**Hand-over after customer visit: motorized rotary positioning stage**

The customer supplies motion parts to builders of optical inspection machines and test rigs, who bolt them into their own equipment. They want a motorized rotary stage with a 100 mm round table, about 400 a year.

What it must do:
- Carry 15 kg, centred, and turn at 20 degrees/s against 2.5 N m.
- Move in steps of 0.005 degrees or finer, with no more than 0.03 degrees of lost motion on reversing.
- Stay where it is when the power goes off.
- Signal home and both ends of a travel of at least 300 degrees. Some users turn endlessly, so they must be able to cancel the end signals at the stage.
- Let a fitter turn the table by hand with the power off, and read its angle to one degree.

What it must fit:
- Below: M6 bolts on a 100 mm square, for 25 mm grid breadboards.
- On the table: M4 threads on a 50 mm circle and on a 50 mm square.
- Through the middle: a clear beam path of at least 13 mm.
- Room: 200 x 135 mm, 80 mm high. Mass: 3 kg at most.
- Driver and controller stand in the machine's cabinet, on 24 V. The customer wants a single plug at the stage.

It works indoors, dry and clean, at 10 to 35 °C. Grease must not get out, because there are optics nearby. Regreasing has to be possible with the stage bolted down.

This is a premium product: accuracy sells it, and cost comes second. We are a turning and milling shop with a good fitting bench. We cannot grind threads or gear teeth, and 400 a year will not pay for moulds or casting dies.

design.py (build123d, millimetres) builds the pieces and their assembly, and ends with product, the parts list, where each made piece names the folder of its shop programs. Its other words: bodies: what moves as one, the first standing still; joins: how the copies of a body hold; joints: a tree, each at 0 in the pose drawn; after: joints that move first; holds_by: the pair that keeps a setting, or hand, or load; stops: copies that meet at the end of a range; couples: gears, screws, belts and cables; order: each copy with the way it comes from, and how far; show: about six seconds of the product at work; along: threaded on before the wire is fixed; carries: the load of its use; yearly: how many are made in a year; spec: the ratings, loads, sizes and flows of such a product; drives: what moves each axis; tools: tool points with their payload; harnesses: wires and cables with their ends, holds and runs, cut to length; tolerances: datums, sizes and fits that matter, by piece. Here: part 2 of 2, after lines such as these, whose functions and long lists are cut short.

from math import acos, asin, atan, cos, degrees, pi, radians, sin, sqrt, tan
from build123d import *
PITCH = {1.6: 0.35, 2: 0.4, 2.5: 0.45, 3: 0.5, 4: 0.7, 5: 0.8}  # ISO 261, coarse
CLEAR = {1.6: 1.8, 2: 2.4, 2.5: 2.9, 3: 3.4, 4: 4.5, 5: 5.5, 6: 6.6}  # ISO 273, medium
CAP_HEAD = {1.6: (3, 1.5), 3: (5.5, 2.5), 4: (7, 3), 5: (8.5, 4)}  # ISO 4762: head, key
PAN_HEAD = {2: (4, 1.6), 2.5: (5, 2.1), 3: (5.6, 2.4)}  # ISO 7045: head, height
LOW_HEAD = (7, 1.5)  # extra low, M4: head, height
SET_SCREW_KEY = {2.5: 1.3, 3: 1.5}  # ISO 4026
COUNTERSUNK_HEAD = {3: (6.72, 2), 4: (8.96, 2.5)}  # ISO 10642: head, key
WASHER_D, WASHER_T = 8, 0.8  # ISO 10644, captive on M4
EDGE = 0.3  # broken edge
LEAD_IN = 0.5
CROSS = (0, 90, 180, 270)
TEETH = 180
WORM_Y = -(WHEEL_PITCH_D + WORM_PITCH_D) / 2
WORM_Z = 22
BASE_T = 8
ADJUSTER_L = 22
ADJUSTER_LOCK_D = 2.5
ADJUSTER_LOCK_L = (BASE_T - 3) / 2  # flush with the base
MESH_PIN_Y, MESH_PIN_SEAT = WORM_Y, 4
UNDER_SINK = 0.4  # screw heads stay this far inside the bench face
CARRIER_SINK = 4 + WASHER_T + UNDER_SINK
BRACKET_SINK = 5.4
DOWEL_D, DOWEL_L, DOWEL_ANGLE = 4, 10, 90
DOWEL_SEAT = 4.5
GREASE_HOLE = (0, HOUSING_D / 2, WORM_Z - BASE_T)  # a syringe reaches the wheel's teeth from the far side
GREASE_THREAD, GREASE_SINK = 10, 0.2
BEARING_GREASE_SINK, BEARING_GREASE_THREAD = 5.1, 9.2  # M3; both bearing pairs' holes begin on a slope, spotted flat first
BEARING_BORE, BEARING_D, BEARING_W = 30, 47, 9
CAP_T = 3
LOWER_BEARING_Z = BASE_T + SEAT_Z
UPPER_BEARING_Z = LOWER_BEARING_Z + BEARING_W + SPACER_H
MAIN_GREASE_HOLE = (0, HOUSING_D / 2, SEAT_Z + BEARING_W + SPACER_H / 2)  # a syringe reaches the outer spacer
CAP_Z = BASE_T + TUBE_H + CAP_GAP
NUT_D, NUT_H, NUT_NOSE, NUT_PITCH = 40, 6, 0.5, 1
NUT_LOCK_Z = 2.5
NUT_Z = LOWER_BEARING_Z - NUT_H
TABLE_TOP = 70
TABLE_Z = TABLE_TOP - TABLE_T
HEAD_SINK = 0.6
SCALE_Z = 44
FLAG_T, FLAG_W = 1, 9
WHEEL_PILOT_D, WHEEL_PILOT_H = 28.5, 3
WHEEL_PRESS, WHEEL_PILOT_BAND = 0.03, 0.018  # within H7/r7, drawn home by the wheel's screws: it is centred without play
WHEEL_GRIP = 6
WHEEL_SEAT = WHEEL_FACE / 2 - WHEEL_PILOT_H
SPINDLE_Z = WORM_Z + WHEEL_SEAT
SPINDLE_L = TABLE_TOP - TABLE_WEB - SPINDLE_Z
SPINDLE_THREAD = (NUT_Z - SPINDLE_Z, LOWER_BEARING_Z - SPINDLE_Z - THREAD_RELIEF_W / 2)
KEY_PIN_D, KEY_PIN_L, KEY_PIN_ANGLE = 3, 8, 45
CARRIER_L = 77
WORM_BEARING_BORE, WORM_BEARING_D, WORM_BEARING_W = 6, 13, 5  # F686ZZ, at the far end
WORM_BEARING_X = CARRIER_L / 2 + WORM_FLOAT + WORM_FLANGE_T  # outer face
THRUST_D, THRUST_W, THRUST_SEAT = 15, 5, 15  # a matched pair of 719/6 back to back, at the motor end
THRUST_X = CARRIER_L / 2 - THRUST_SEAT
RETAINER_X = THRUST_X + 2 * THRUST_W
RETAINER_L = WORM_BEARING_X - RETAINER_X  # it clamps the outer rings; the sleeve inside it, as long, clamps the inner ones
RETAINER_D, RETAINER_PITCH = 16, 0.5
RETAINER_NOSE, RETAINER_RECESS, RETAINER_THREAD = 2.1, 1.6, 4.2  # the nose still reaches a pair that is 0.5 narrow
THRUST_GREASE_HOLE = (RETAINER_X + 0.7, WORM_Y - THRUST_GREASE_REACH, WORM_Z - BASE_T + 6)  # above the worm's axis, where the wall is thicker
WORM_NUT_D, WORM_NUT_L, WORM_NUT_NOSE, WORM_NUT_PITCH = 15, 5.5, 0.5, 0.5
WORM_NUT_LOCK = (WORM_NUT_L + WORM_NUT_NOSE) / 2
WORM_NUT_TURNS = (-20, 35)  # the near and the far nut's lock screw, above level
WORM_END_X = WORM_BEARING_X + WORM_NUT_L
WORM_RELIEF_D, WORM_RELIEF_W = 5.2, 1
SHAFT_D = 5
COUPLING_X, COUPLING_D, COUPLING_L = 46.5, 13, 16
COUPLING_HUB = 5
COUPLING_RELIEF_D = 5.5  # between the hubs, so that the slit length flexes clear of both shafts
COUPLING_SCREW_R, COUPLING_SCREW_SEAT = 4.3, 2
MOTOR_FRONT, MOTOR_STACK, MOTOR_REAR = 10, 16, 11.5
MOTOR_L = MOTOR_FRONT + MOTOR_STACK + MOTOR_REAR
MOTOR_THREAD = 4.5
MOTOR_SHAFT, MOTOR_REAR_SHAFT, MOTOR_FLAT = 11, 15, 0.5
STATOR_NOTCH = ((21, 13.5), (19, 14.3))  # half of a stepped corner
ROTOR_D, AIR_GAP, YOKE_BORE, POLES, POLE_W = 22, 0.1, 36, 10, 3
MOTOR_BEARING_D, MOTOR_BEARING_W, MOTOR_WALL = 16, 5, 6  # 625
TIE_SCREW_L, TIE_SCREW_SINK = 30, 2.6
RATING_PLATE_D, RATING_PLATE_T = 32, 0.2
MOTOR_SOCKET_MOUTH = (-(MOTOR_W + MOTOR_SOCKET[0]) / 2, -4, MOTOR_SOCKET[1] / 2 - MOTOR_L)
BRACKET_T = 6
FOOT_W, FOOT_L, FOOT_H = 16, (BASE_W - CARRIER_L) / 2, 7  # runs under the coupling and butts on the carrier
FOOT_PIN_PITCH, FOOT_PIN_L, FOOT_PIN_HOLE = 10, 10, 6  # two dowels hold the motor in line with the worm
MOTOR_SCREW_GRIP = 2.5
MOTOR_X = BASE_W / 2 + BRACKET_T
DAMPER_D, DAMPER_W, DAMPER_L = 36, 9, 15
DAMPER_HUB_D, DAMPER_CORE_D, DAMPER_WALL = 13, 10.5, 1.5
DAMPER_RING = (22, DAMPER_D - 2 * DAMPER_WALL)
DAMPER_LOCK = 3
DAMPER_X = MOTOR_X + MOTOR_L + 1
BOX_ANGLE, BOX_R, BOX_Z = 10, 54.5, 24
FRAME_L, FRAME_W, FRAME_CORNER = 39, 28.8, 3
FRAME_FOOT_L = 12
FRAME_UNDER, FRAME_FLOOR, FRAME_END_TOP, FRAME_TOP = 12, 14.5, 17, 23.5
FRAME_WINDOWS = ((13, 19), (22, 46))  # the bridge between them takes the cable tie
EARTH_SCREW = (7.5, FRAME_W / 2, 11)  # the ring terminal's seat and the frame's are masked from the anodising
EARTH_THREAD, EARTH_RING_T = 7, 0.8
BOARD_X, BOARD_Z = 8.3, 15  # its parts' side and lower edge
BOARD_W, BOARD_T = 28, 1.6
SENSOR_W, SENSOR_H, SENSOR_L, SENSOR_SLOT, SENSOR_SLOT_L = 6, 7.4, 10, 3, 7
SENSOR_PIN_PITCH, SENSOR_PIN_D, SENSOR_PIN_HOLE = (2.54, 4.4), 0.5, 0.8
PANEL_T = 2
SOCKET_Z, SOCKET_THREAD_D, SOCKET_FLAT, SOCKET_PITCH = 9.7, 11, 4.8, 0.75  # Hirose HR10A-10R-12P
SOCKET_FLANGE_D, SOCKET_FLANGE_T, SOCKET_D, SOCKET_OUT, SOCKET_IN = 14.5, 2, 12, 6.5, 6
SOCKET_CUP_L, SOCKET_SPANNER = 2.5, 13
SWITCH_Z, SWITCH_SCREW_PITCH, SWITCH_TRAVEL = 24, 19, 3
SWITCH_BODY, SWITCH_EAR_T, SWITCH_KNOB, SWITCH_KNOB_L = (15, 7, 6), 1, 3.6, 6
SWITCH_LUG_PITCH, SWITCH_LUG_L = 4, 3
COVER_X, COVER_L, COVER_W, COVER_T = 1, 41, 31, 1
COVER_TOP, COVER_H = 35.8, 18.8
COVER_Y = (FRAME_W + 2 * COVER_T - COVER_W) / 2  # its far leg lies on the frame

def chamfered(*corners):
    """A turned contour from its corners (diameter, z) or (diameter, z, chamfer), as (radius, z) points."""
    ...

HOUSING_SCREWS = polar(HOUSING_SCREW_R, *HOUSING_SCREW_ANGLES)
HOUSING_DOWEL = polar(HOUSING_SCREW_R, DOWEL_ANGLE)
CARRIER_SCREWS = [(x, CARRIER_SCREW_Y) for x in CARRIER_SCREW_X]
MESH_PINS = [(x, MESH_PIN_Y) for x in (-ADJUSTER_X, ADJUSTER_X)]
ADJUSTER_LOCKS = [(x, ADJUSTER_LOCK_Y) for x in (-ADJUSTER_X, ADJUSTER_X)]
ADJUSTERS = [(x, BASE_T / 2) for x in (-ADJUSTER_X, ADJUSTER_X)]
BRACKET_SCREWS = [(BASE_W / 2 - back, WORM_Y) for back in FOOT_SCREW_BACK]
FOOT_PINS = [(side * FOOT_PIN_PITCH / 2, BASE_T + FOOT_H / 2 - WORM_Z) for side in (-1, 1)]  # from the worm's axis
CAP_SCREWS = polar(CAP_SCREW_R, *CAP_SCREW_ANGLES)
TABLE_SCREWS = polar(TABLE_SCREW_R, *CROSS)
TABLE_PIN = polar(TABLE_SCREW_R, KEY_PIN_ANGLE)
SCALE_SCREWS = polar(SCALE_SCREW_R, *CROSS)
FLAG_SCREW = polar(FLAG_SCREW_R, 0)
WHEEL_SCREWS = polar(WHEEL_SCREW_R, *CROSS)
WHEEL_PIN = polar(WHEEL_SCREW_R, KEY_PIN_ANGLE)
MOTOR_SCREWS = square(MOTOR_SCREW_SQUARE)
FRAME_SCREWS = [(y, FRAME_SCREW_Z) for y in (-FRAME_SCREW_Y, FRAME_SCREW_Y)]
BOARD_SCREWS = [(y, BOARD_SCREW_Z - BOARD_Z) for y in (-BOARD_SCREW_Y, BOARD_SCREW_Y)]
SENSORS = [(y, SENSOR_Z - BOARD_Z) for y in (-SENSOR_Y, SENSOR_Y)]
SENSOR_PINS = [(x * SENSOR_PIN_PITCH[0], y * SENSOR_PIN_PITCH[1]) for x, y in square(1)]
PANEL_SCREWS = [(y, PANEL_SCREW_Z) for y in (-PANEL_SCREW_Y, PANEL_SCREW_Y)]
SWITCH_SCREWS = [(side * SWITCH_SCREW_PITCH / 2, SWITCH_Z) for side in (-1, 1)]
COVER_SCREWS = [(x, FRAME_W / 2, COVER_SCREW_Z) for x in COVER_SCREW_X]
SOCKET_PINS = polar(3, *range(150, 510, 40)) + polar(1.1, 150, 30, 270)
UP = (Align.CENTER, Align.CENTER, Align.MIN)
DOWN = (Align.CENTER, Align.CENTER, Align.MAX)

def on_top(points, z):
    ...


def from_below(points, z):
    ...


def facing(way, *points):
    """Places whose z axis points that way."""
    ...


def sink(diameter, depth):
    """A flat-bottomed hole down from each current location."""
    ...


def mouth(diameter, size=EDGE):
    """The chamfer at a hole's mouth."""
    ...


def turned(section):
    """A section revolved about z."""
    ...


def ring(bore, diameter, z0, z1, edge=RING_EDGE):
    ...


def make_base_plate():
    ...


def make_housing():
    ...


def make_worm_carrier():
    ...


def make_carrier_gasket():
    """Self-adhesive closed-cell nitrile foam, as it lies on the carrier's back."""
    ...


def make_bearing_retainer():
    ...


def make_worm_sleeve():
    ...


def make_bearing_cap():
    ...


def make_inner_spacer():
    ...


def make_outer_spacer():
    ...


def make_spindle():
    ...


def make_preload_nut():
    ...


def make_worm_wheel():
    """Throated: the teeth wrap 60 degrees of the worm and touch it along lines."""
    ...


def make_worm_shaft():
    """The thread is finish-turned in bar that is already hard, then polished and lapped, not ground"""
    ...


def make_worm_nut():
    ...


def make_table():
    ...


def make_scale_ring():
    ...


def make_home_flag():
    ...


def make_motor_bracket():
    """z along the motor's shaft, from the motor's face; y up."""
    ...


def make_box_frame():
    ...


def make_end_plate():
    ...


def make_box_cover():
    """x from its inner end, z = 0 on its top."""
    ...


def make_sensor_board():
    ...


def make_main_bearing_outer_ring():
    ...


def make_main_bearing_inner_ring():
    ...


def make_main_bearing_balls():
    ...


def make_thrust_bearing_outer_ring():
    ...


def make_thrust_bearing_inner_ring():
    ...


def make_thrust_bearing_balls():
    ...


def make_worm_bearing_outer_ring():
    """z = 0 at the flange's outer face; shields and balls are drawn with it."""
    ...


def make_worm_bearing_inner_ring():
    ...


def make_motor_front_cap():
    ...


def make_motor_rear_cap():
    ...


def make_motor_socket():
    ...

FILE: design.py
def make_motor_stator():
    corner = [*STATOR_NOTCH, *[(y, x) for x, y in STATOR_NOTCH[::-1]]]
    with BuildPart() as stator:
        with BuildSketch(Plane.XY.offset(-MOTOR_FRONT)):
            Polygon(*[Vector(p).rotate(Axis.Z, a) for a in CROSS for p in corner], align=None)
            Circle(YOKE_BORE / 2, mode=Mode.SUBTRACT)
            with PolarLocations(YOKE_BORE / 2 + 1, POLES):
                Rectangle(YOKE_BORE / 4, POLE_W, align=(Align.MAX, Align.CENTER))
            Circle(ROTOR_D / 2 + AIR_GAP, mode=Mode.SUBTRACT)
            with Locations(*MOTOR_SCREWS):
                Circle(3 / 2, mode=Mode.SUBTRACT)
        extrude(amount=-MOTOR_STACK)
    return stator.part


def make_motor_coil():
    with BuildPart() as coil:
        with BuildSketch(Plane.YZ.offset(ROTOR_D / 2 + 1.5)):
            with Locations((0, -MOTOR_FRONT - MOTOR_STACK / 2)):
                RectangleRounded(POLE_W + 4, MOTOR_STACK + 5, 2.5)
                Rectangle(POLE_W, MOTOR_STACK, mode=Mode.SUBTRACT)
        extrude(amount=4.5)
    return coil.part


def make_motor_rotor():
    with BuildPart() as rotor:
        middle = -MOTOR_FRONT - MOTOR_STACK / 2
        rear = -MOTOR_L - MOTOR_REAR_SHAFT
        add(turned(chamfered((0, rear), (SHAFT_D, rear, EDGE), (SHAFT_D, middle - MOTOR_STACK / 2), (ROTOR_D, middle - MOTOR_STACK / 2),
                             (ROTOR_D, middle - 1), (ROTOR_D - 2, middle - 1), (ROTOR_D - 2, middle + 1), (ROTOR_D, middle + 1),
                             (ROTOR_D, -MOTOR_FRONT), (SHAFT_D, -MOTOR_FRONT), (SHAFT_D, MOTOR_SHAFT, EDGE), (0, MOTOR_SHAFT))))
        with Locations((0, SHAFT_D / 2 - MOTOR_FLAT, rear)):  # flat for the damper's set screw
            Box(SHAFT_D, SHAFT_D, MOTOR_REAR_SHAFT - 1, align=(Align.CENTER, Align.MIN, Align.MIN), mode=Mode.SUBTRACT)
    return rotor.part


def make_motor_bearing():
    return ring(SHAFT_D + 0.06, MOTOR_BEARING_D, 0, MOTOR_BEARING_W)


def make_motor_rating_plate():
    with BuildPart() as plate:
        Cylinder(RATING_PLATE_D / 2, RATING_PLATE_T, align=DOWN)
        Hole(SHAFT_D)
    return plate.part


COUPLING_SCREWS = facing((0, 1, 0), (COUPLING_SCREW_R, COUPLING_SCREW_SEAT, COUPLING_L - COUPLING_HUB / 2),
                         (-COUPLING_SCREW_R, COUPLING_SCREW_SEAT, COUPLING_HUB / 2))


def make_coupling():
    with BuildPart() as coupling:
        add(ring(SHAFT_D, COUPLING_D, 0, COUPLING_L, EDGE))
        with Locations((0, 0, COUPLING_L / 2)):
            Cylinder(COUPLING_RELIEF_D / 2, COUPLING_L - 2 * COUPLING_HUB, mode=Mode.SUBTRACT)
        for k, turn in enumerate((0, 180, 90, 270)):  # crossed slits let it flex
            with Locations(Location((0, 0, COUPLING_HUB + 0.75 + 1.5 * k), (0, 0, turn)) * Pos(SHAFT_D * 0.7, 0)):
                Box(COUPLING_D, COUPLING_D, 0.5, align=(Align.MAX, Align.CENTER, Align.CENTER), mode=Mode.SUBTRACT)
        for screw in COUPLING_SCREWS:  # each hub is slit for its clamp screw
            with Locations((screw.position.X, 0, screw.position.Z)):
                Box(COUPLING_D / 2, 0.6, COUPLING_HUB, mode=Mode.SUBTRACT)
        with Locations(*COUPLING_SCREWS):
            Cylinder(1.65, COUPLING_D, align=UP, mode=Mode.SUBTRACT)
            sink(CLEAR[1.6], COUPLING_SCREW_SEAT)
            sink(1.6, COUPLING_D)
    return coupling.part


def make_damper_hub():
    with BuildPart() as hub:
        add(turned(chamfered((SHAFT_D, 0, EDGE), (DAMPER_HUB_D, 0, EDGE), (DAMPER_HUB_D, DAMPER_L - DAMPER_W),
                             (DAMPER_CORE_D, DAMPER_L - DAMPER_W), (DAMPER_CORE_D, DAMPER_L, EDGE), (SHAFT_D, DAMPER_L, EDGE))))
        with Locations(*facing((0, 1, 0), (0, DAMPER_HUB_D / 2, DAMPER_LOCK))):
            sink(3, DAMPER_HUB_D / 2)
    return hub.part


def make_damper_ring():
    """The inertia ring that floats in gel"""
    return ring(*DAMPER_RING, DAMPER_L - DAMPER_W + DAMPER_WALL, DAMPER_L - DAMPER_WALL)


def make_damper_case():
    with BuildPart() as case:
        with Locations((0, 0, DAMPER_L)):
            Cylinder(DAMPER_D / 2, DAMPER_W, align=DOWN)
        fillet(case.edges().filter_by(GeomType.CIRCLE), 1)
        Hole(DAMPER_CORE_D / 2)
        add(ring(*DAMPER_RING, 0, DAMPER_L - DAMPER_WALL), mode=Mode.SUBTRACT)
    return case.part


def make_damper_lid():
    return ring(*DAMPER_RING, DAMPER_L - DAMPER_W, DAMPER_L - DAMPER_W + DAMPER_WALL)


# ---------------------------------------------------------------- bought: electrics (z = 0 on the face that bears on panel or board)
def socket_neck(play=0.0):
    with BuildSketch() as neck:
        Circle(SOCKET_THREAD_D / 2 + play)
        with Locations((0, -SOCKET_FLAT - play)):
            Rectangle(SOCKET_THREAD_D, SOCKET_THREAD_D, align=(Align.CENTER, Align.MAX), mode=Mode.SUBTRACT)
    return neck.sketch


def make_socket_shell():
    with BuildPart() as shell:
        add(turned(chamfered((0, 0), (SOCKET_FLANGE_D, 0), (SOCKET_FLANGE_D, SOCKET_FLANGE_T, LEAD_IN), (SOCKET_D, SOCKET_FLANGE_T),
                             (SOCKET_D, SOCKET_OUT, EDGE), (0, SOCKET_OUT))))
        Box(SOCKET_SPANNER, 2 * SOCKET_FLANGE_D, SOCKET_OUT, align=UP, mode=Mode.INTERSECT)
        extrude(socket_neck(), -SOCKET_IN)
        Hole(4)
        with Locations((0, 0, SOCKET_OUT)):
            sink(9.6, SOCKET_OUT - 1)
            mouth(9.6)
        with Locations(*[Rot(0, 0, a) * Pos(4.8, 0, SOCKET_OUT) for a in (90, 170, 235, 305, 10)]):  # five keyways
            Box(0.9, 1, 4, align=DOWN, mode=Mode.SUBTRACT)
    return shell.part


def make_socket_insert():
    with BuildPart() as insert:
        with Locations((0, 0, -SOCKET_IN)):
            Cylinder(4, SOCKET_IN + 1, align=UP)
        with Locations(*SOCKET_PINS):
            Hole(0.35)
    return insert.part


def make_socket_pin():
    with BuildPart() as pin:
        with Locations((0, 0, -SOCKET_IN - SOCKET_CUP_L)):
            Cylinder(0.35, SOCKET_CUP_L + SOCKET_IN + SOCKET_OUT - 1.5, align=UP)
    return pin.part


def make_socket_nut():
    with BuildPart() as nut:
        with BuildSketch():
            RegularPolygon(SOCKET_SPANNER / 2, 6, major_radius=False, rotation=30)
            Circle(SOCKET_THREAD_D / 2, mode=Mode.SUBTRACT)
        extrude(amount=-2)
    return nut.part


def make_switch_body():
    with BuildPart() as body:
        Box(*SWITCH_BODY, align=DOWN)
        with BuildSketch():
            SlotCenterToCenter(SWITCH_SCREW_PITCH, 5)
            with GridLocations(SWITCH_SCREW_PITCH, 0, 2, 1):
                Circle(2 / 2, mode=Mode.SUBTRACT)
        extrude(amount=-SWITCH_EAR_T)
        with Locations(*[(k * SWITCH_LUG_PITCH, 0, -SWITCH_BODY[2]) for k in (-1, 0, 1)]):
            Box(0.5, 1.8, SWITCH_LUG_L, align=DOWN)
        Box(SWITCH_KNOB + SWITCH_TRAVEL, SWITCH_KNOB + 0.1, SWITCH_EAR_T, align=DOWN, mode=Mode.SUBTRACT)
        with Locations((0, 0, -SWITCH_EAR_T)):
            Box(SWITCH_KNOB + 3 * SWITCH_TRAVEL, SWITCH_KNOB + 1.5, 2.1, align=DOWN, mode=Mode.SUBTRACT)
    return body.part


def make_switch_slider():
    with BuildPart() as slider:
        with Locations((0, 0, -SWITCH_EAR_T - 0.05)):
            Box(SWITCH_KNOB + 2 * SWITCH_TRAVEL, SWITCH_KNOB + 1.4, 2, align=DOWN)
            Box(SWITCH_KNOB, SWITCH_KNOB, SWITCH_KNOB_L + SWITCH_EAR_T, align=UP)
        chamfer(slider.edges().group_by(Axis.Z)[-1], EDGE)
    return slider.part


def make_photo_sensor():
    with BuildPart() as sensor:
        Box(SENSOR_W, SENSOR_H, SENSOR_L, align=DOWN)
        chamfer(sensor.edges().group_by(Axis.Z)[0], EDGE)
        with Locations((0, 0, -SENSOR_L)):
            Box(SENSOR_W, SENSOR_SLOT, SENSOR_SLOT_L, align=UP, mode=Mode.SUBTRACT)
        with Locations(*SENSOR_PINS):
            Cylinder(SENSOR_PIN_D / 2, BOARD_T + 1, align=UP)
    return sensor.part


# ---------------------------------------------------------------- bought: screws and pins
def shank(size, length):
    return [(0, -length), (size, -length, 0.12 * size), (size, 0)]


def with_socket(section, top, key, depth):
    with BuildPart() as screw:
        add(turned(section))
        with BuildSketch(Plane.XY.offset(top)):
            RegularPolygon(key / 2, 6, major_radius=False)
        extrude(amount=-depth, mode=Mode.SUBTRACT)
    return screw.part


def make_cap_screw(size, length):
    head, key = CAP_HEAD[size]
    return with_socket(chamfered(*shank(size, length), (head, 0), (head, size, 0.1 * size), (0, size)), size, key, 0.55 * size)


def make_washer_screw(length):
    """An M4 cap screw with a captive washer; z = 0 under the washer."""
    head, key = CAP_HEAD[4]
    top = WASHER_T + 4
    return with_socket(chamfered(*shank(4, length - WASHER_T), (WASHER_D, 0), (WASHER_D, WASHER_T), (head, WASHER_T), (head, top, 0.4), (0, top)),
                       top, key, 2.2)


def make_countersunk_screw(size, length):
    head, key = COUNTERSUNK_HEAD[size]
    return with_socket(chamfered(*shank(size, length)[:2], (size, (size - head) / 2), (head, 0), (0, 0)), 0, key, 0.65 * key)


def make_low_head_screw(length):
    head, height = LOW_HEAD
    return with_socket(chamfered(*shank(4, length), (head, 0), (head, height, EDGE), (0, height)), height, 2.5, 2)


def make_set_screw(size, length):
    return with_socket(chamfered(*shank(size, length), (0, 0)), 0, SET_SCREW_KEY[size], size / 2)


def make_lock_screw(length):
    """An M3 set screw with a brass tip; z = 0 at the tip."""
    return with_socket(chamfered((0, 0), (1.4, 0), (1.4, 0.4), (3, 0.4, EDGE), (3, length, EDGE), (0, length)), length, 1.5, 1.2)


def make_pan_screw(size, length):
    head, height = PAN_HEAD[size]
    with BuildPart() as screw:
        add(turned(chamfered(*shank(size, length), (head, 0), (head, height), (0, height))))
        fillet(screw.edges().filter_by(GeomType.CIRCLE).sort_by(Axis.Z)[-1], height / 2)
        with Locations((0, 0, height)):
            for turn in (0, 90):
                Box(0.55 * head, 0.13 * head, 0.55 * height, rotation=(0, 0, turn), align=DOWN, mode=Mode.SUBTRACT)
    return screw.part


def make_dowel(diameter, length):
    return turned(chamfered((0, 0), (diameter, 0, diameter / 10), (diameter, length, diameter / 10), (0, length)))


# ---------------------------------------------------------------- places
def on_worm(x, way=1, turn=0):
    """A place on the worm's axis, z along it, y up."""
    return Plane((x, WORM_Y, WORM_Z), x_dir=(0, way, 0), z_dir=(way, 0, 0)).location * Rot(0, 0, turn)


def in_box(x, y=0, z=0):
    """A place in the connector box, z outward, y up."""
    return BOX * Pos(x, y, z) * Plane.YZ.location


BOX = Rot(0, 0, BOX_ANGLE) * Pos(BOX_R, 0, BOX_Z)
MOTOR = on_worm(MOTOR_X, -1)
COUPLING = on_worm(COUPLING_X)
DAMPER = on_worm(DAMPER_X)
THRUST_BEARINGS = [on_worm(x) for x in (THRUST_X, THRUST_X + THRUST_W)]
WORM_NUTS = [on_worm(WORM_BEARING_X, 1, 180 - WORM_NUT_TURNS[0]), on_worm(-WORM_BEARING_X, -1, WORM_NUT_TURNS[1])]
MAIN_BEARINGS = [Pos(0, 0, z) for z in (LOWER_BEARING_Z, UPPER_BEARING_Z)]
BOARD = in_box(BOARD_X - BOARD_T, 0, BOARD_Z)
SOCKET = in_box(FRAME_L + PANEL_T, 0, SOCKET_Z)
SWITCH = in_box(FRAME_L, 0, SWITCH_Z)

if __name__ == "__main__":
    main_outer, main_inner, main_balls = make_main_bearing_outer_ring(), make_main_bearing_inner_ring(), make_main_bearing_balls()
    thrust_outer, thrust_inner, thrust_balls = make_thrust_bearing_outer_ring(), make_thrust_bearing_inner_ring(), make_thrust_bearing_balls()
    worm_nut, washer_screw = make_worm_nut(), make_washer_screw(12)
    coil, motor_bearing, socket_pin, sensor = make_motor_coil(), make_motor_bearing(), make_socket_pin(), make_photo_sensor()
    dowel, key_pin, foot_pin = make_dowel(DOWEL_D, DOWEL_L), make_dowel(KEY_PIN_D, KEY_PIN_L), make_dowel(KEY_PIN_D, FOOT_PIN_L)
    cap = {key: make_cap_screw(*key) for key in ((1.6, 6), (3, 6), (3, 12), (3, 16), (3, 20), (3, ADJUSTER_L), (4, 8), (4, 10), (5, 12))}
    pan = {key: make_pan_screw(*key) for key in ((2, 4), (2, 6), (2.5, 6), (3, TIE_SCREW_L))}
    countersunk, lock_screw, mesh_lock_screw = make_countersunk_screw(3, 8), make_lock_screw(4), make_set_screw(ADJUSTER_LOCK_D, ADJUSTER_LOCK_L)
    adjuster_seats = facing((0, -1, 0), *[(x, MESH_PIN_Y - DOWEL_D / 2 - ADJUSTER_L, z) for x, z in ADJUSTERS])
    bearing_grease_screw = make_set_screw(3, 4)
    bearing_grease_holes = facing((0, 1, 0), MAIN_GREASE_HOLE) + facing((0, -1, 0), THRUST_GREASE_HOLE)
    nut_locks = facing((0, -1, 0), (0, -BEARING_BORE / 2, NUT_Z + NUT_LOCK_Z))
    nut_locks += [nut * facing((1, 0, 0), (WORM_BEARING_BORE / 2, 0, WORM_NUT_LOCK))[0] for nut in WORM_NUTS]
    dowels = from_below(HOUSING_DOWEL, BASE_T + DOWEL_SEAT) + from_below(MESH_PINS, BASE_T + MESH_PIN_SEAT)
    key_pins = from_below(WHEEL_PIN, SPINDLE_Z + DOWEL_SEAT) + on_top(TABLE_PIN, SPINDLE_Z + SPINDLE_L - DOWEL_SEAT)

    assembly = Compound(children=[
        Location() * make_base_plate(),  # Base plate-1
        Pos(0, 0, BASE_T) * make_housing(),  # Housing-1
        Pos(0, 0, BASE_T) * make_worm_carrier(),  # Worm carrier-1
        Pos(0, 0, BASE_T) * make_carrier_gasket(),  # Carrier gasket-1
        Pos(0, -GREASE_SINK, BASE_T) * facing((0, 1, 0), GREASE_HOLE)[0] * make_countersunk_screw(4, 8),  # Grease screw-1
        *[Pos(0, 0, BASE_T) * place * Pos(0, 0, -BEARING_GREASE_SINK) * bearing_grease_screw for place in bearing_grease_holes],  # Bearing grease screw
        *[place * dowel for place in dowels],  # Dowel
        *[place * cap[5, 12] for place in from_below(HOUSING_SCREWS, 5 + UNDER_SINK)],  # Housing screw
        *[place * washer_screw for place in from_below(CARRIER_SCREWS, CARRIER_SINK)],  # Carrier screw
        *[place * cap[3, ADJUSTER_L] for place in adjuster_seats],  # Mesh screw
        *[place * mesh_lock_screw for place in on_top(ADJUSTER_LOCKS, BASE_T)],  # Mesh lock screw
        *[place * main_outer for place in MAIN_BEARINGS],  # Main bearing outer ring
        *[place * main_inner for place in MAIN_BEARINGS],  # Main bearing inner ring
        *[place * main_balls for place in MAIN_BEARINGS],  # Main bearing balls
        Pos(0, 0, LOWER_BEARING_Z + BEARING_W) * make_inner_spacer(),  # Inner spacer-1
        Pos(0, 0, LOWER_BEARING_Z + BEARING_W) * make_outer_spacer(),  # Outer spacer-1
        Pos(0, 0, CAP_Z) * make_bearing_cap(),  # Bearing cap-1
        *[place * countersunk for place in on_top(CAP_SCREWS, CAP_Z + CAP_T)],  # Cap screw
        Pos(0, 0, SPINDLE_Z) * make_spindle(),  # Spindle-1
        Pos(0, 0, NUT_Z) * make_preload_nut(),  # Preload nut-1
        *[place * key_pin for place in key_pins],  # Drive pin
        Pos(0, 0, WORM_Z) * make_worm_wheel(),  # Worm wheel-1
        *[place * cap[3, 12] for place in from_below(WHEEL_SCREWS, SPINDLE_Z - WHEEL_GRIP)],  # Wheel screw
        Pos(0, 0, TABLE_Z) * make_table(),  # Table-1
        *[place * cap[4, 10] for place in on_top(TABLE_SCREWS, TABLE_TOP - 4 - HEAD_SINK)],  # Table screw
        Pos(0, 0, SCALE_Z) * make_scale_ring(),  # Scale ring-1
        *[place * cap[3, 16] for place in on_top(SCALE_SCREWS, TABLE_TOP - 3 - HEAD_SINK)],  # Scale screw
        Pos(0, 0, TABLE_Z - FLAG_T) * make_home_flag(),  # Home flag-1
        from_below(FLAG_SCREW, TABLE_Z - FLAG_T)[0] * make_low_head_screw(8),  # Flag screw-1
        on_worm(0, 1, -90) * make_worm_shaft(),  # Worm shaft-1
        on_worm(-WORM_BEARING_X) * make_worm_bearing_outer_ring(),  # Worm bearing outer ring-1
        on_worm(-WORM_BEARING_X) * make_worm_bearing_inner_ring(),  # Worm bearing inner ring-1
        *[place * thrust_outer for place in THRUST_BEARINGS],  # Thrust bearing outer ring
        *[place * thrust_inner for place in THRUST_BEARINGS],  # Thrust bearing inner ring
        *[place * thrust_balls for place in THRUST_BEARINGS],  # Thrust bearing balls
        on_worm(RETAINER_X) * make_bearing_retainer(),  # Bearing retainer-1
        on_worm(RETAINER_X) * make_worm_sleeve(),  # Worm sleeve-1
        *[place * worm_nut for place in WORM_NUTS],  # Worm nut
        *[place * lock_screw for place in nut_locks],  # Nut lock screw
        COUPLING * make_coupling(),  # Coupling-1
        *[COUPLING * place * cap[1.6, 6] for place in COUPLING_SCREWS],  # Coupling screw
        MOTOR * make_motor_bracket(),  # Motor bracket-1
        *[MOTOR * place * foot_pin for place in on_top(FOOT_PINS, BRACKET_T + FOOT_L - DOWEL_SEAT)],  # Bracket dowel
        *[place * cap[4, 8] for place in from_below(BRACKET_SCREWS, BRACKET_SINK)],  # Bracket screw
        *[MOTOR * place * cap[3, 6] for place in on_top(MOTOR_SCREWS, MOTOR_SCREW_GRIP)],  # Motor screw
        MOTOR * make_motor_front_cap(),  # Motor front cap-1
        MOTOR * make_motor_stator(),  # Motor stator-1
        *[MOTOR * place * coil for place in PolarLocations(0, POLES)],  # Motor coil
        MOTOR * make_motor_rotor(),  # Motor rotor-1
        *[MOTOR * Pos(0, 0, z) * motor_bearing for z in (-MOTOR_WALL, MOTOR_WALL - MOTOR_BEARING_W - MOTOR_L)],  # Motor bearing
        MOTOR * make_motor_rear_cap(),  # Motor rear cap-1
        MOTOR * make_motor_socket(),  # Motor socket-1
        *[MOTOR * place * pan[3, TIE_SCREW_L] for place in from_below(MOTOR_SCREWS, TIE_SCREW_SINK - MOTOR_L)],  # Motor tie screw
        MOTOR * Pos(0, 0, -MOTOR_L) * make_motor_rating_plate(),  # Motor rating plate-1
        DAMPER * make_damper_hub(),  # Damper hub-1
        DAMPER * make_damper_case(),  # Damper case-1
        DAMPER * make_damper_ring(),  # Damper ring-1
        DAMPER * make_damper_lid(),  # Damper lid-1
        DAMPER * facing((0, 1, 0), (0, SHAFT_D / 2 - MOTOR_FLAT + 4, DAMPER_LOCK))[0] * make_set_screw(3, 4),  # Damper screw-1
        BOX * make_box_frame(),  # Box frame-1
        *[in_box(FRAME_FOOT_L, y, z) * cap[3, 20] for y, z in FRAME_SCREWS],  # Frame screw
        BOX * Pos(0, EARTH_RING_T, 0) * facing((0, 1, 0), EARTH_SCREW)[0] * cap[3, 6],  # Earth screw-1
        BOARD * make_sensor_board(),  # Sensor board-1
        *[BOARD * place * sensor for place in on_top(SENSORS, 0)],  # Photo sensor
        *[BOARD * place * pan[2, 6] for place in from_below(BOARD_SCREWS, 0)],  # Board screw
        in_box(FRAME_L) * make_end_plate(),  # End plate-1
        *[in_box(FRAME_L + PANEL_T, y, z) * pan[2, 6] for y, z in PANEL_SCREWS],  # Plate screw
        SOCKET * make_socket_shell(),  # Socket shell-1
        SOCKET * make_socket_insert(),  # Socket insert-1
        *[SOCKET * place * socket_pin for place in on_top(SOCKET_PINS, 0)],  # Socket pin
        SOCKET * Pos(0, 0, -PANEL_T) * make_socket_nut(),  # Socket nut-1
        SWITCH * make_switch_body(),  # Switch body-1
        SWITCH * Pos(SWITCH_TRAVEL / 2, 0, 0) * make_switch_slider(),  # Switch slider-1
        *[in_box(FRAME_L + PANEL_T, y, z) * pan[2, 4] for y, z in SWITCH_SCREWS],  # Switch screw
        BOX * Pos(COVER_X, COVER_Y, COVER_TOP) * make_box_cover(),  # Box cover-1
        *[BOX * Pos(0, COVER_T, 0) * place * pan[2.5, 6] for place in facing((0, 1, 0), *COVER_SCREWS)],  # Cover screw
    ])


# ---------------------------------------------------------------- product
def copies(name, count, first=1):
    return [f"{name}-{k}" for k in range(first, first + count)]


def thread(male, size, start, end, pitch=None):
    return {"male": male, "d": size, "pitch": pitch or PITCH[size], "from": list(start), "to": list(end)}


def made(folder, material, finish, *threads):
    return {"folder": folder, "material": material, "finish": finish, **({"threads": list(threads)} if threads else {})}


def unit(name, material, finish, grams, *threads):
    return {"bought": name, "material": material, "finish": finish, "grams": grams, **({"threads": list(threads)} if threads else {})}


def stainless(name):
    return {"bought": name, "finish": "stainless steel"}


def put(names, way=None, travel=None):
    return {"put": [names] if isinstance(names, str) else names, **({"from": list(way), "travel": travel} if way else {})}


def box_point(x, y, z):
    return list((BOX * Pos(x, y, z)).position)


def box_way(x, y, z):
    return list(Vector(x, y, z).rotate(Axis.Z, BOX_ANGLE))


def socket_cups(*pins):
    cups = {str(k): list((SOCKET * Pos(*SOCKET_PINS[k - 1], -SOCKET_IN - SOCKET_CUP_L)).position) for k in pins}
    middle = [sum(axis) / len(pins) for axis in zip(*cups.values())]
    return {"on": "Socket insert-1", "by": "solder", "at": middle, "out": INWARD, "pins": cups}


def main_bearing(k):
    return [f"Main bearing {part}-{k}" for part in ("outer ring", "inner ring", "balls")]


def thrust_bearing(k):
    return [f"Thrust bearing {part}-{k}" for part in ("outer ring", "inner ring", "balls")]


ABOVE, BELOW, FRONT, BACK, LEFT, RIGHT = (0, 0, 1), (0, 0, -1), (0, -1, 0), (0, 1, 0), (-1, 0, 0), (1, 0, 0)
OUTWARD, INWARD, ACROSS = box_way(1, 0, 0), box_way(-1, 0, 0), box_way(0, 1, 0)
ALUMINIUM, SHEET_ALUMINIUM, BLACK = "aluminium 6061-T6", "aluminium 5052-H32", "black anodised"
STEPPER = ("five-phase stepper motor 42 x 37.5, shafts 5 x 11 and 5 x 15, 0.72 deg, 0.75 A, 2.2 ohm and 2 mH a phase, "
           "0.18 N m holding, 0.15 N m at 600 rpm on 24 V")
MAIN_BEARING = "angular contact ball bearing 7906, 30 x 47 x 9, 25 deg, P4, matched DB pair with light preload"
THRUST_BEARING = "angular contact ball bearing 719/6, 6 x 15 x 5, 25 deg, P4, matched DB pair with medium preload"
WORM_BEARING = "flanged ball bearing F686ZZ, 6 x 13 x 5"
INERTIA_DAMPER = "inertia damper 36 x 9, bore 5"
SLIT_COUPLING = "flexible slit coupling 13 x 16, clamp hubs, bores 5, relieved to 5.5 between the hubs"
PANEL_SOCKET = "push-pull panel socket HR10A-10R-12P, 12 pins, 2 A"
SLIDE_SWITCH = "panel slide switch SPDT, M2 ears 19 apart, 50 V 0.5 A"
MOTOR_CASE = ["Motor front cap-1", "Motor stator-1", "Motor rear cap-1", "Motor socket-1", "Motor rating plate-1", *copies("Motor coil", POLES),
              *copies("Motor bearing", 2), *copies("Motor tie screw", 4)]
DAMPER_PARTS = ["Damper hub-1", "Damper case-1", "Damper ring-1", "Damper lid-1"]
COUPLING_PARTS = ["Coupling-1", *copies("Coupling screw", 2)]
TIE_X = (FRAME_WINDOWS[0][1] + FRAME_WINDOWS[1][0]) / 2
LUG_X = FRAME_L - SWITCH_BODY[2] - SWITCH_LUG_L
PAYLOAD_KG = 15

product = {
    "name": "Motorized rotary stage, 100 mm table",
    "yearly": 400,
    "pieces": {
        "Base plate": made("base_plate", ALUMINIUM, BLACK),
        "Housing": made("housing", ALUMINIUM, BLACK),
        "Worm carrier": made("worm_carrier", ALUMINIUM, BLACK,
                             thread(False, RETAINER_D, *[(CARRIER_L / 2 - x, WORM_Y, WORM_Z - BASE_T) for x in (0, RETAINER_THREAD)], RETAINER_PITCH)),
        "Bearing cap": made("bearing_cap", ALUMINIUM, BLACK),
        "Inner spacer": made("inner_spacer", "steel C45", "ground steel"),
        "Outer spacer": made("outer_spacer", "steel C45", "ground steel"),
        "Spindle": made("spindle", "brass C360", "brass",
                        thread(True, BEARING_BORE, (0, 0, SPINDLE_THREAD[0]), (0, 0, SPINDLE_THREAD[1]), NUT_PITCH)),
        "Preload nut": made("preload_nut", "steel C45", "blackened steel", thread(False, BEARING_BORE, (0, 0, 0), (0, 0, NUT_H), NUT_PITCH)),
        "Worm wheel": made("worm_wheel", "phosphor bronze", "bronze"),

        "Worm shaft": made("worm_shaft", "wear steel 450 HB", "polished steel",
                           *[thread(True, WORM_BEARING_BORE, (0, 0, side * (WORM_BEARING_X + WORM_RELIEF_W / 2)), (0, 0, side * WORM_END_X),
                                    WORM_NUT_PITCH) for side in (-1, 1)]),
        "Worm nut": made("worm_nut", "free-cutting steel 11SMnPb30", "blackened steel",
                         thread(False, WORM_BEARING_BORE, (0, 0, 0), (0, 0, WORM_NUT_L), WORM_NUT_PITCH)),
        "Table": made("table", ALUMINIUM, BLACK),
        "Scale ring": made("scale_ring", ALUMINIUM, BLACK),
        "Home flag": made("home_flag", "spring steel", "blackened steel"),
        "Motor bracket": made("motor_bracket", ALUMINIUM, BLACK),
        "Box frame": made("box_frame", ALUMINIUM, BLACK),
        "End plate": made("end_plate", ALUMINIUM, BLACK),
        "Box cover": made("box_cover", SHEET_ALUMINIUM, BLACK),
        "Sensor board": made("sensor_board", "FR4", "green plastic"),
        "Bearing retainer": made("bearing_retainer", "stainless steel 303", "stainless steel",
                                 thread(True, RETAINER_D, (0, 0, RETAINER_NOSE), (0, 0, RETAINER_L), RETAINER_PITCH)),
        "Worm sleeve": made("worm_sleeve", "steel C45", "ground steel"),
        "Carrier gasket": made("carrier_gasket", "foam", "black foam"),
        "Main bearing outer ring": unit(MAIN_BEARING, "bearing steel", "ground steel", 23),
        "Main bearing inner ring": unit(MAIN_BEARING, "bearing steel", "ground steel", 17),
        "Main bearing balls": unit(MAIN_BEARING, "bearing steel", "ground steel", 9),
        "Thrust bearing outer ring": unit(THRUST_BEARING, "bearing steel", "ground steel", 2.1),
        "Thrust bearing inner ring": unit(THRUST_BEARING, "bearing steel", "ground steel", 1.1),
        "Thrust bearing balls": unit(THRUST_BEARING, "bearing steel", "ground steel", 0.6),
        "Worm bearing outer ring": unit(WORM_BEARING, "bearing steel", "ground steel", 2.2),
        "Worm bearing inner ring": unit(WORM_BEARING, "bearing steel", "ground steel", 0.9),
        "Coupling": unit(SLIT_COUPLING, "aluminium", "aluminium", 4,
                         *[thread(False, 1.6, (s.position.X, -0.3, s.position.Z), (s.position.X, -4.5, s.position.Z)) for s in COUPLING_SCREWS]),
        "Coupling screw": unit(SLIT_COUPLING, "steel", "stainless steel", 0.15, thread(True, 1.6, (0, 0, 0), (0, 0, -6))),
        "Motor front cap": unit(STEPPER, "die-cast aluminium", "#4c525c paint", 32,
                                *[thread(False, 3, (x, y, 0), (x, y, -MOTOR_THREAD)) for x, y in MOTOR_SCREWS]),
        "Motor stator": unit(STEPPER, "laminated steel", "black paint", 100),
        "Motor coil": unit(STEPPER, "copper", "copper", 3),
        "Motor rotor": unit(STEPPER, "steel", "ground steel", 54),
        "Motor bearing": unit(STEPPER, "bearing steel", "ground steel", 5),
        "Motor rear cap": unit(STEPPER, "die-cast aluminium", "#4c525c paint", 33),
        "Motor socket": unit(STEPPER, "PA6", "white plastic", 0.6),
        "Motor tie screw": unit(STEPPER, "steel", "blackened steel", 1.9),
        "Motor rating plate": unit(STEPPER, "aluminium", "aluminium", 0.4),
        "Damper hub": unit(INERTIA_DAMPER, "aluminium", "aluminium", 3.5,
                           thread(False, 3, (0, DAMPER_HUB_D / 2, DAMPER_LOCK), (0, SHAFT_D / 2, DAMPER_LOCK))),
        "Damper case": unit(INERTIA_DAMPER, "PBT", "#f4e410 plastic", 6),
        "Damper lid": unit(INERTIA_DAMPER, "PBT", "#f4e410 plastic", 1),
        "Damper ring": unit(INERTIA_DAMPER, "steel", "steel", 22),
        "Socket shell": unit(PANEL_SOCKET, "brass", "nickel", 4, thread(True, SOCKET_THREAD_D, (0, 0, 0), (0, 0, -SOCKET_IN), SOCKET_PITCH)),
        "Socket insert": unit(PANEL_SOCKET, "PBT", "black plastic", 0.5),
        "Socket pin": unit(PANEL_SOCKET, "brass", "gold", 0.05),
        "Socket nut": unit("panel nut M11 x 0.75, 13 across flats", "brass", "nickel", 0.9,
                           thread(False, SOCKET_THREAD_D, (0, 0, 0), (0, 0, -2), SOCKET_PITCH)),
        "Switch body": unit(SLIDE_SWITCH, "steel", "zinc steel", 2,
                            *[thread(False, 2, (y, 0, 0), (y, 0, -SWITCH_EAR_T)) for y, _ in SWITCH_SCREWS]),
        "Switch slider": unit(SLIDE_SWITCH, "acetal", "black plastic", 0.3),
        "Photo sensor": unit("slotted photo sensor, 3 mm slot, infrared LED and phototransistor, transfer ratio 5 % or more, 30 V", "PC", "dark grey plastic", 0.5),
        "Nut lock screw": unit("set screw with brass tip M3 x 4, socket 1.5", "stainless steel", "stainless steel", 0.14,
                               thread(True, 3, (0, 0, 0.4), (0, 0, 4))),
        "Mesh lock screw": unit("brass set screw M2.5 x 2.5, flat point, socket 1.3", "brass", "nickel", 0.07,
                                thread(True, ADJUSTER_LOCK_D, (0, 0, 0), (0, 0, -ADJUSTER_LOCK_L))),
        "Dowel": {"bought": "ISO2338 4x10"},
        "Drive pin": {"bought": "ISO2338 3x8"},
        "Bracket dowel": {"bought": "ISO2338 3x10"},
        "Grease screw": stainless("ISO10642 M4x8"),
        "Bearing grease screw": stainless("ISO4026 M3x4"),
        "Housing screw": stainless("ISO4762 M5x12"),
        "Carrier screw": unit("socket cap screw M4 x 12 with captive washer 8 x 0.8", "stainless steel", "stainless steel", 2.3,
                              thread(True, 4, (0, 0, 0), (0, 0, WASHER_T - 12))),
        "Mesh screw": stainless("ISO4762 M3x22"),
        "Cap screw": stainless("ISO10642 M3x8"),
        "Wheel screw": stainless("ISO4762 M3x12"),
        "Table screw": stainless("ISO4762 M4x10"),
        "Scale screw": stainless("ISO4762 M3x16"),
        "Flag screw": unit("extra low head socket screw M4 x 8, head 7 x 1.5", "stainless steel", "stainless steel", 1,
                           thread(True, 4, (0, 0, 0), (0, 0, -8))),
        "Bracket screw": stainless("ISO4762 M4x8"),
        "Motor screw": stainless("ISO4762 M3x6"),
        "Damper screw": stainless("ISO4026 M3x4"),
        "Frame screw": stainless("ISO4762 M3x20"),
        "Earth screw": stainless("ISO4762 M3x6"),
        "Board screw": stainless("ISO7045 M2x6"),
        "Plate screw": stainless("ISO7045 M2x6"),
        "Switch screw": stainless("ISO7045 M2x4"),
        "Cover screw": stainless("ISO7045 M2.5x6"),
    },
    # The balls orbit at about half the table's speed, and the damper's ring lags in its gel
    "bodies": {
        "frame": ["Base plate-1"],
        "table": ["Table-1", "Scale ring-1", "Home flag-1", "Flag screw-1", "Spindle-1", "Inner spacer-1", "Preload nut-1", "Nut lock screw-1",
                  "Worm wheel-1", *copies("Main bearing inner ring", 2), *copies("Drive pin", 2), *copies("Wheel screw", 4),
                  *copies("Table screw", 4), *copies("Scale screw", 4)],
        "worm": ["Worm shaft-1", "Worm bearing inner ring-1", *copies("Thrust bearing inner ring", 2), "Worm sleeve-1", *copies("Worm nut", 2),
                 *copies("Nut lock screw", 2, first=2), *COUPLING_PARTS, "Motor rotor-1", *DAMPER_PARTS, "Damper screw-1"],
        "slider": ["Switch slider-1"],
    },
    # The bearing retainer and the screws of cap, table, scale, flag, wheel, motor, bracket and damper are set with medium threadlocker
    "joins": [
        ["Dowel-1", "Housing-1", "press"],
        *[[pin, "Worm carrier-1", "press"] for pin in copies("Dowel", 2, first=2)],
        *[[pin, "Spindle-1", "press"] for pin in copies("Drive pin", 2)],
        *[[pin, "Motor bracket-1", "press"] for pin in copies("Bracket dowel", 2)],
        ["Worm wheel-1", "Spindle-1", "press"],
        ["Carrier gasket-1", "Worm carrier-1", "glue"],
        ["Socket insert-1", "Socket shell-1", "press"],
        *[[pin, "Socket insert-1", "press"] for pin in copies("Socket pin", len(SOCKET_PINS))],
        ["Coupling-1", "Worm shaft-1", "clamp"],
        ["Coupling-1", "Motor rotor-1", "clamp"],
        *[[sensor, "Sensor board-1", "solder"] for sensor in copies("Photo sensor", 2)],
    ],
    # The wheel's recess and the spindle's pilot are finish-turned and gauged: 0.009 to 0.048 tight.
    # The journal is fine-turned and gauged to h6; the table is centred by dial gauge within its pilot's play.
    "tolerances": {
        "Worm wheel": {"features": [{"at": [WHEEL_PILOT_D / 2, 0, WHEEL_SEAT + WHEEL_PILOT_H / 2], "size": "H7"}]},
        "Spindle": {"features": [{"at": [(WHEEL_PILOT_D + WHEEL_PRESS) / 2, 0, WHEEL_PILOT_H / 2], "size": [0, WHEEL_PILOT_BAND]},
                                 {"at": [BEARING_BORE / 2, 0, UPPER_BEARING_Z - SPINDLE_Z], "size": "h6", "ra": 0.8}]},
    },
    "joints": [
        {"name": "table", "type": "hinge", "on": "frame", "moves": "table", "at": [0, 0, UPPER_BEARING_Z], "axis": [0, 0, 1]},
        {"name": "worm", "type": "hinge", "on": "frame", "moves": "worm", "at": [0, WORM_Y, WORM_Z], "axis": [1, 0, 0]},
        {"name": "limit switch", "type": "slide", "on": "frame", "moves": "slider", "at": box_point(FRAME_L, 0, SWITCH_Z), "axis": ACROSS,
         "range": [-SWITCH_TRAVEL, 0], "holds_by": ["Switch slider-1", "Switch body-1"]},
    ],
    "stops": [{"joint": "limit switch", "at": end, "between": ["Switch slider-1", "Switch body-1"]} for end in (-SWITCH_TRAVEL, 0)],
    "couples": [{"follows": "worm", "drive": "table", "ratio": -TEETH, "between": ["Worm shaft-1", "Worm wheel-1"]}],
    # At 600 rpm two phases in series ask 15 V of the driver's 24, so the motor keeps its current and gives 0.15 N m.
    # Times 180, at 14 to 25 % efficiency (friction 0.17 to 0.085): 3.8 to 6.7 N m at speed, 4.5 to 8.1 N m stalled, all at 0.75 A.
    # Two teeth share the load along 8 mm of line: 185 MPa on the flanks at 2.5 N m, 330 MPa at 8.1 N m.
    # That hardest stall (300 N) bends the roots to 210 MPa, 0.6 of their yield; one thrust bearing bears 1200 N at rest.
    "drives": [{"joint": "table", "by": ["Motor stator-1", "Motor rotor-1"], "rated": 2.5, "peak": 4, "speed": 20, "brake": False}],
    "tools": [{"on": "Table-1", "at": [0, 0, TABLE_TOP], "payload_kg": PAYLOAD_KG}],
    "carries": [{"on": ["Table-1"], "newtons": round(9.81 * PAYLOAD_KG)}],
    # Rails, both fused in the controller's cabinet, through the 12-pin socket; its stop button cuts the driver's supply there.
    #   Motor: five-phase chopper driver, 24 V, 0.75 A a phase and 1.5 A a lead: pins 1 to 5, to the motor's keyed plug.
    #   Sensors: 5 to 24 V, 10 mA: pins 9 and 11 to J1 of the sensor board, which makes 3.3 V.
    #   CW limit (pin 6), CCW limit (pin 7) and home (pin 10): open drains, 20 mA, that open when the flag enters their sensor.
    #   Turning clockwise the flag meets the far sensor, anticlockwise the near one, 337 degrees apart; the near one also gives home.
    #   The slide switch bridges both limits for endless turning, and leaves home working. Pin 12 earths the frame; 8 is spare.
    # Socket and switch are soldered and sleeved on the loose end plate; on the stage there are only two plugs and a ring terminal.
    "harnesses": [{
        "name": "Stage",
        "after": "Switch screw-2",
        "ends": {
            "motor": {"on": "Motor socket-1", "by": "JST PH 5", "at": list((MOTOR * Pos(MOTOR_SOCKET_MOUTH)).position),
                      "out": list(ABOVE), "row": list(RIGHT), "after": "Plate screw-2"},
            "socket": socket_cups(1, 2, 3, 4, 5, 6, 7, 9, 10, 11, 12),
            "board": {"board": "Sensor board-1", "ref": "J1", "after": "Plate screw-2"},
            "switch": {"on": "Switch body-1", "by": "solder", "at": box_point(LUG_X, SWITCH_LUG_PITCH / 2, SWITCH_Z), "out": INWARD,
                       "row": ACROSS, "pitch": SWITCH_LUG_PITCH},
            "earth": {"on": "Box frame-1", "by": "ring M3", "at": box_point(*EARTH_SCREW), "out": box_way(1, 0, -0.5), "row": ACROSS,
                      "after": "Plate screw-2"},
        },
        "holds": {"tie": {"tie": "Box frame-1", "at": box_point(TIE_X, -5, FRAME_UNDER - 2.5), "along": ACROSS, "after": "Plate screw-2"}},
        "runs": [
            ["motor", 42, box_point(TIE_X + 4, -17, 7), "tie", 15, "socket"],
            ["board", 28, "socket"],
            ["board", 24, "switch"],
            ["earth", 28, "socket"],
        ],
        "wires": [
            *[[f"PHASE_{phase}", f"motor.{k}", f"socket.{k}", f"AWG26 {colour}", 1.5]
              for k, (phase, colour) in enumerate(zip("ABCDE", ("blue", "red", "orange", "green", "black")), 1)],
            ["HOME", "board.1", "socket.10", "AWG28 white", 0.02],
            ["CCW", "board.2", "socket.7", "AWG28 violet", 0.02],
            ["GND", "board.3", "switch.1", "AWG28 grey", 0.04],
            ["CANCEL", "board.4", "switch.2", "AWG28 pink", 0.04],
            ["CW", "board.5", "socket.6", "AWG28 yellow", 0.02],
            ["VIN", "board.6", "socket.9", "AWG28 brown", 0.01],
            ["GND", "board.7", "socket.11", "AWG28 grey", 0.07],
            ["FG", "earth.1", "socket.12", "AWG26 green-yellow"],
        ],
    }],
    # Worm and wheel are lapped together on a fixture until they mark across the face, washed, and kept as a pair.
    # Teeth, worm and the four open bearings take 4 g of NLGI 2 lithium grease for bronze as they go in.
    "order": [
        put("Housing-1"),
        put("Dowel-1", BELOW, 15),
        put(main_bearing(1), ABOVE, 30),
        put(["Inner spacer-1", "Outer spacer-1"], ABOVE, 20),
        put(main_bearing(2), ABOVE, 20),
        put("Bearing cap-1", ABOVE, 10),
        put(copies("Cap screw", 4), ABOVE, 15),
        {"group": "spindle", "steps": [put("Spindle-1"), put("Drive pin-1", BELOW, 10), put("Drive pin-2", ABOVE, 10)]},
        put("@spindle", ABOVE, 45),
        put("Preload nut-1", BELOW, 35),
        put("Nut lock screw-1", FRONT, 25),
        put("Worm wheel-1", BELOW, 30),
        put(copies("Wheel screw", 4), BELOW, 30),
        put("Grease screw-1", BACK, 15),
        put("Bearing grease screw-1", BACK, 15),
        {"group": "carrier", "steps": [
            put("Worm carrier-1"),
            put(copies("Dowel", 2, first=2), BELOW, 10),
            put("Worm shaft-1", RIGHT, 95),
            put(thrust_bearing(1), RIGHT, 35),
            put(thrust_bearing(2), RIGHT, 30),
            put("Worm sleeve-1", RIGHT, 25),
            put("Bearing retainer-1", RIGHT, 25),
            put(["Worm bearing outer ring-1", "Worm bearing inner ring-1"], LEFT, 20),
            put("Worm nut-1", RIGHT, 20),
            put("Worm nut-2", LEFT, 10),
            *[put(f"Nut lock screw-{k}", (0, -cos(radians(turn)), sin(radians(turn))), 20) for k, turn in enumerate(WORM_NUT_TURNS, 2)],
            put("Bearing grease screw-2", FRONT, 15),
            put("Carrier gasket-1", BACK, 15)]},
        put("@carrier", FRONT, 30),
        {"group": "base", "steps": [put("Base plate-1"), put(copies("Mesh screw", 2), FRONT, 30), put(copies("Mesh lock screw", 2), ABOVE, 10)]},
        put("@base", BELOW, 20),
        put([*copies("Housing screw", 4), *copies("Carrier screw", 4)], BELOW, 25),
        {"group": "bracket", "steps": [put("Motor bracket-1"), put(copies("Bracket dowel", 2), LEFT, 10)]},
        {"group": "motor", "steps": [
            put([*MOTOR_CASE, "Motor rotor-1"]),
            put(COUPLING_PARTS, LEFT, 15),
            put("@bracket", LEFT, 30),
            put(copies("Motor screw", 4), LEFT, 40),
            put(DAMPER_PARTS, RIGHT, 20),
            put("Damper screw-1", ABOVE, 25)]},
        put("@motor", RIGHT, 30),
        put(copies("Bracket screw", 2), BELOW, 20),
        {"group": "table", "steps": [
            put("Table-1"),
            put("Home flag-1", BELOW, 10),
            put("Flag screw-1", BELOW, 15),
            put("Scale ring-1", BELOW, 15),
            put(copies("Scale screw", 4), ABOVE, 25)]},
        put("@table", ABOVE, 30),
        put(copies("Table screw", 4), ABOVE, 20),
        {"group": "board", "steps": [put("Sensor board-1"), put(copies("Photo sensor", 2), INWARD, 10)]},
        {"group": "box", "steps": [
            put("Box frame-1"),
            put("@board", INWARD, 20),
            put(copies("Board screw", 2), INWARD, 20)]},
        put("@box", OUTWARD, 70),
        put(copies("Frame screw", 2), OUTWARD, 60),
        {"group": "panel", "steps": [
            put("End plate-1"),
            put(["Socket shell-1", "Socket insert-1", *copies("Socket pin", len(SOCKET_PINS))], OUTWARD, 15),
            put("Socket nut-1", INWARD, 15),
            put(["Switch body-1", "Switch slider-1"], INWARD, 15),
            put(copies("Switch screw", 2), OUTWARD, 10)]},
        put("@panel", OUTWARD, 40),
        put(copies("Plate screw", 2), OUTWARD, 15),
        put("Earth screw-1", ACROSS, 15),
        put("Box cover-1", ABOVE, 35),
        put(copies("Cover screw", 2), ACROSS, 15),
    ],
    "show": [
        {"move": {"table": -185}, "seconds": 9.5, "steady": True},
        {"move": {"table": -175}, "seconds": 1},
    ],
    "spec": {
        "grams": 2500,
        "size": [180, 120, 70],
        "volts": 24,
        "mates": [["Motor bracket-1", "NEMA 17"], ["Base plate-1", "holes 100"], ["Table-1", "PCD 50"], ["Table-1", "holes 50"]],
        "loads": [{"on": "Table-1", "newtons": round(9.81 * PAYLOAD_KG), "way": [0, 0, -1], "at": [0, 0, TABLE_TOP]},
                  {"joint": "table", "newton_metres": 2.5}],
    },
}
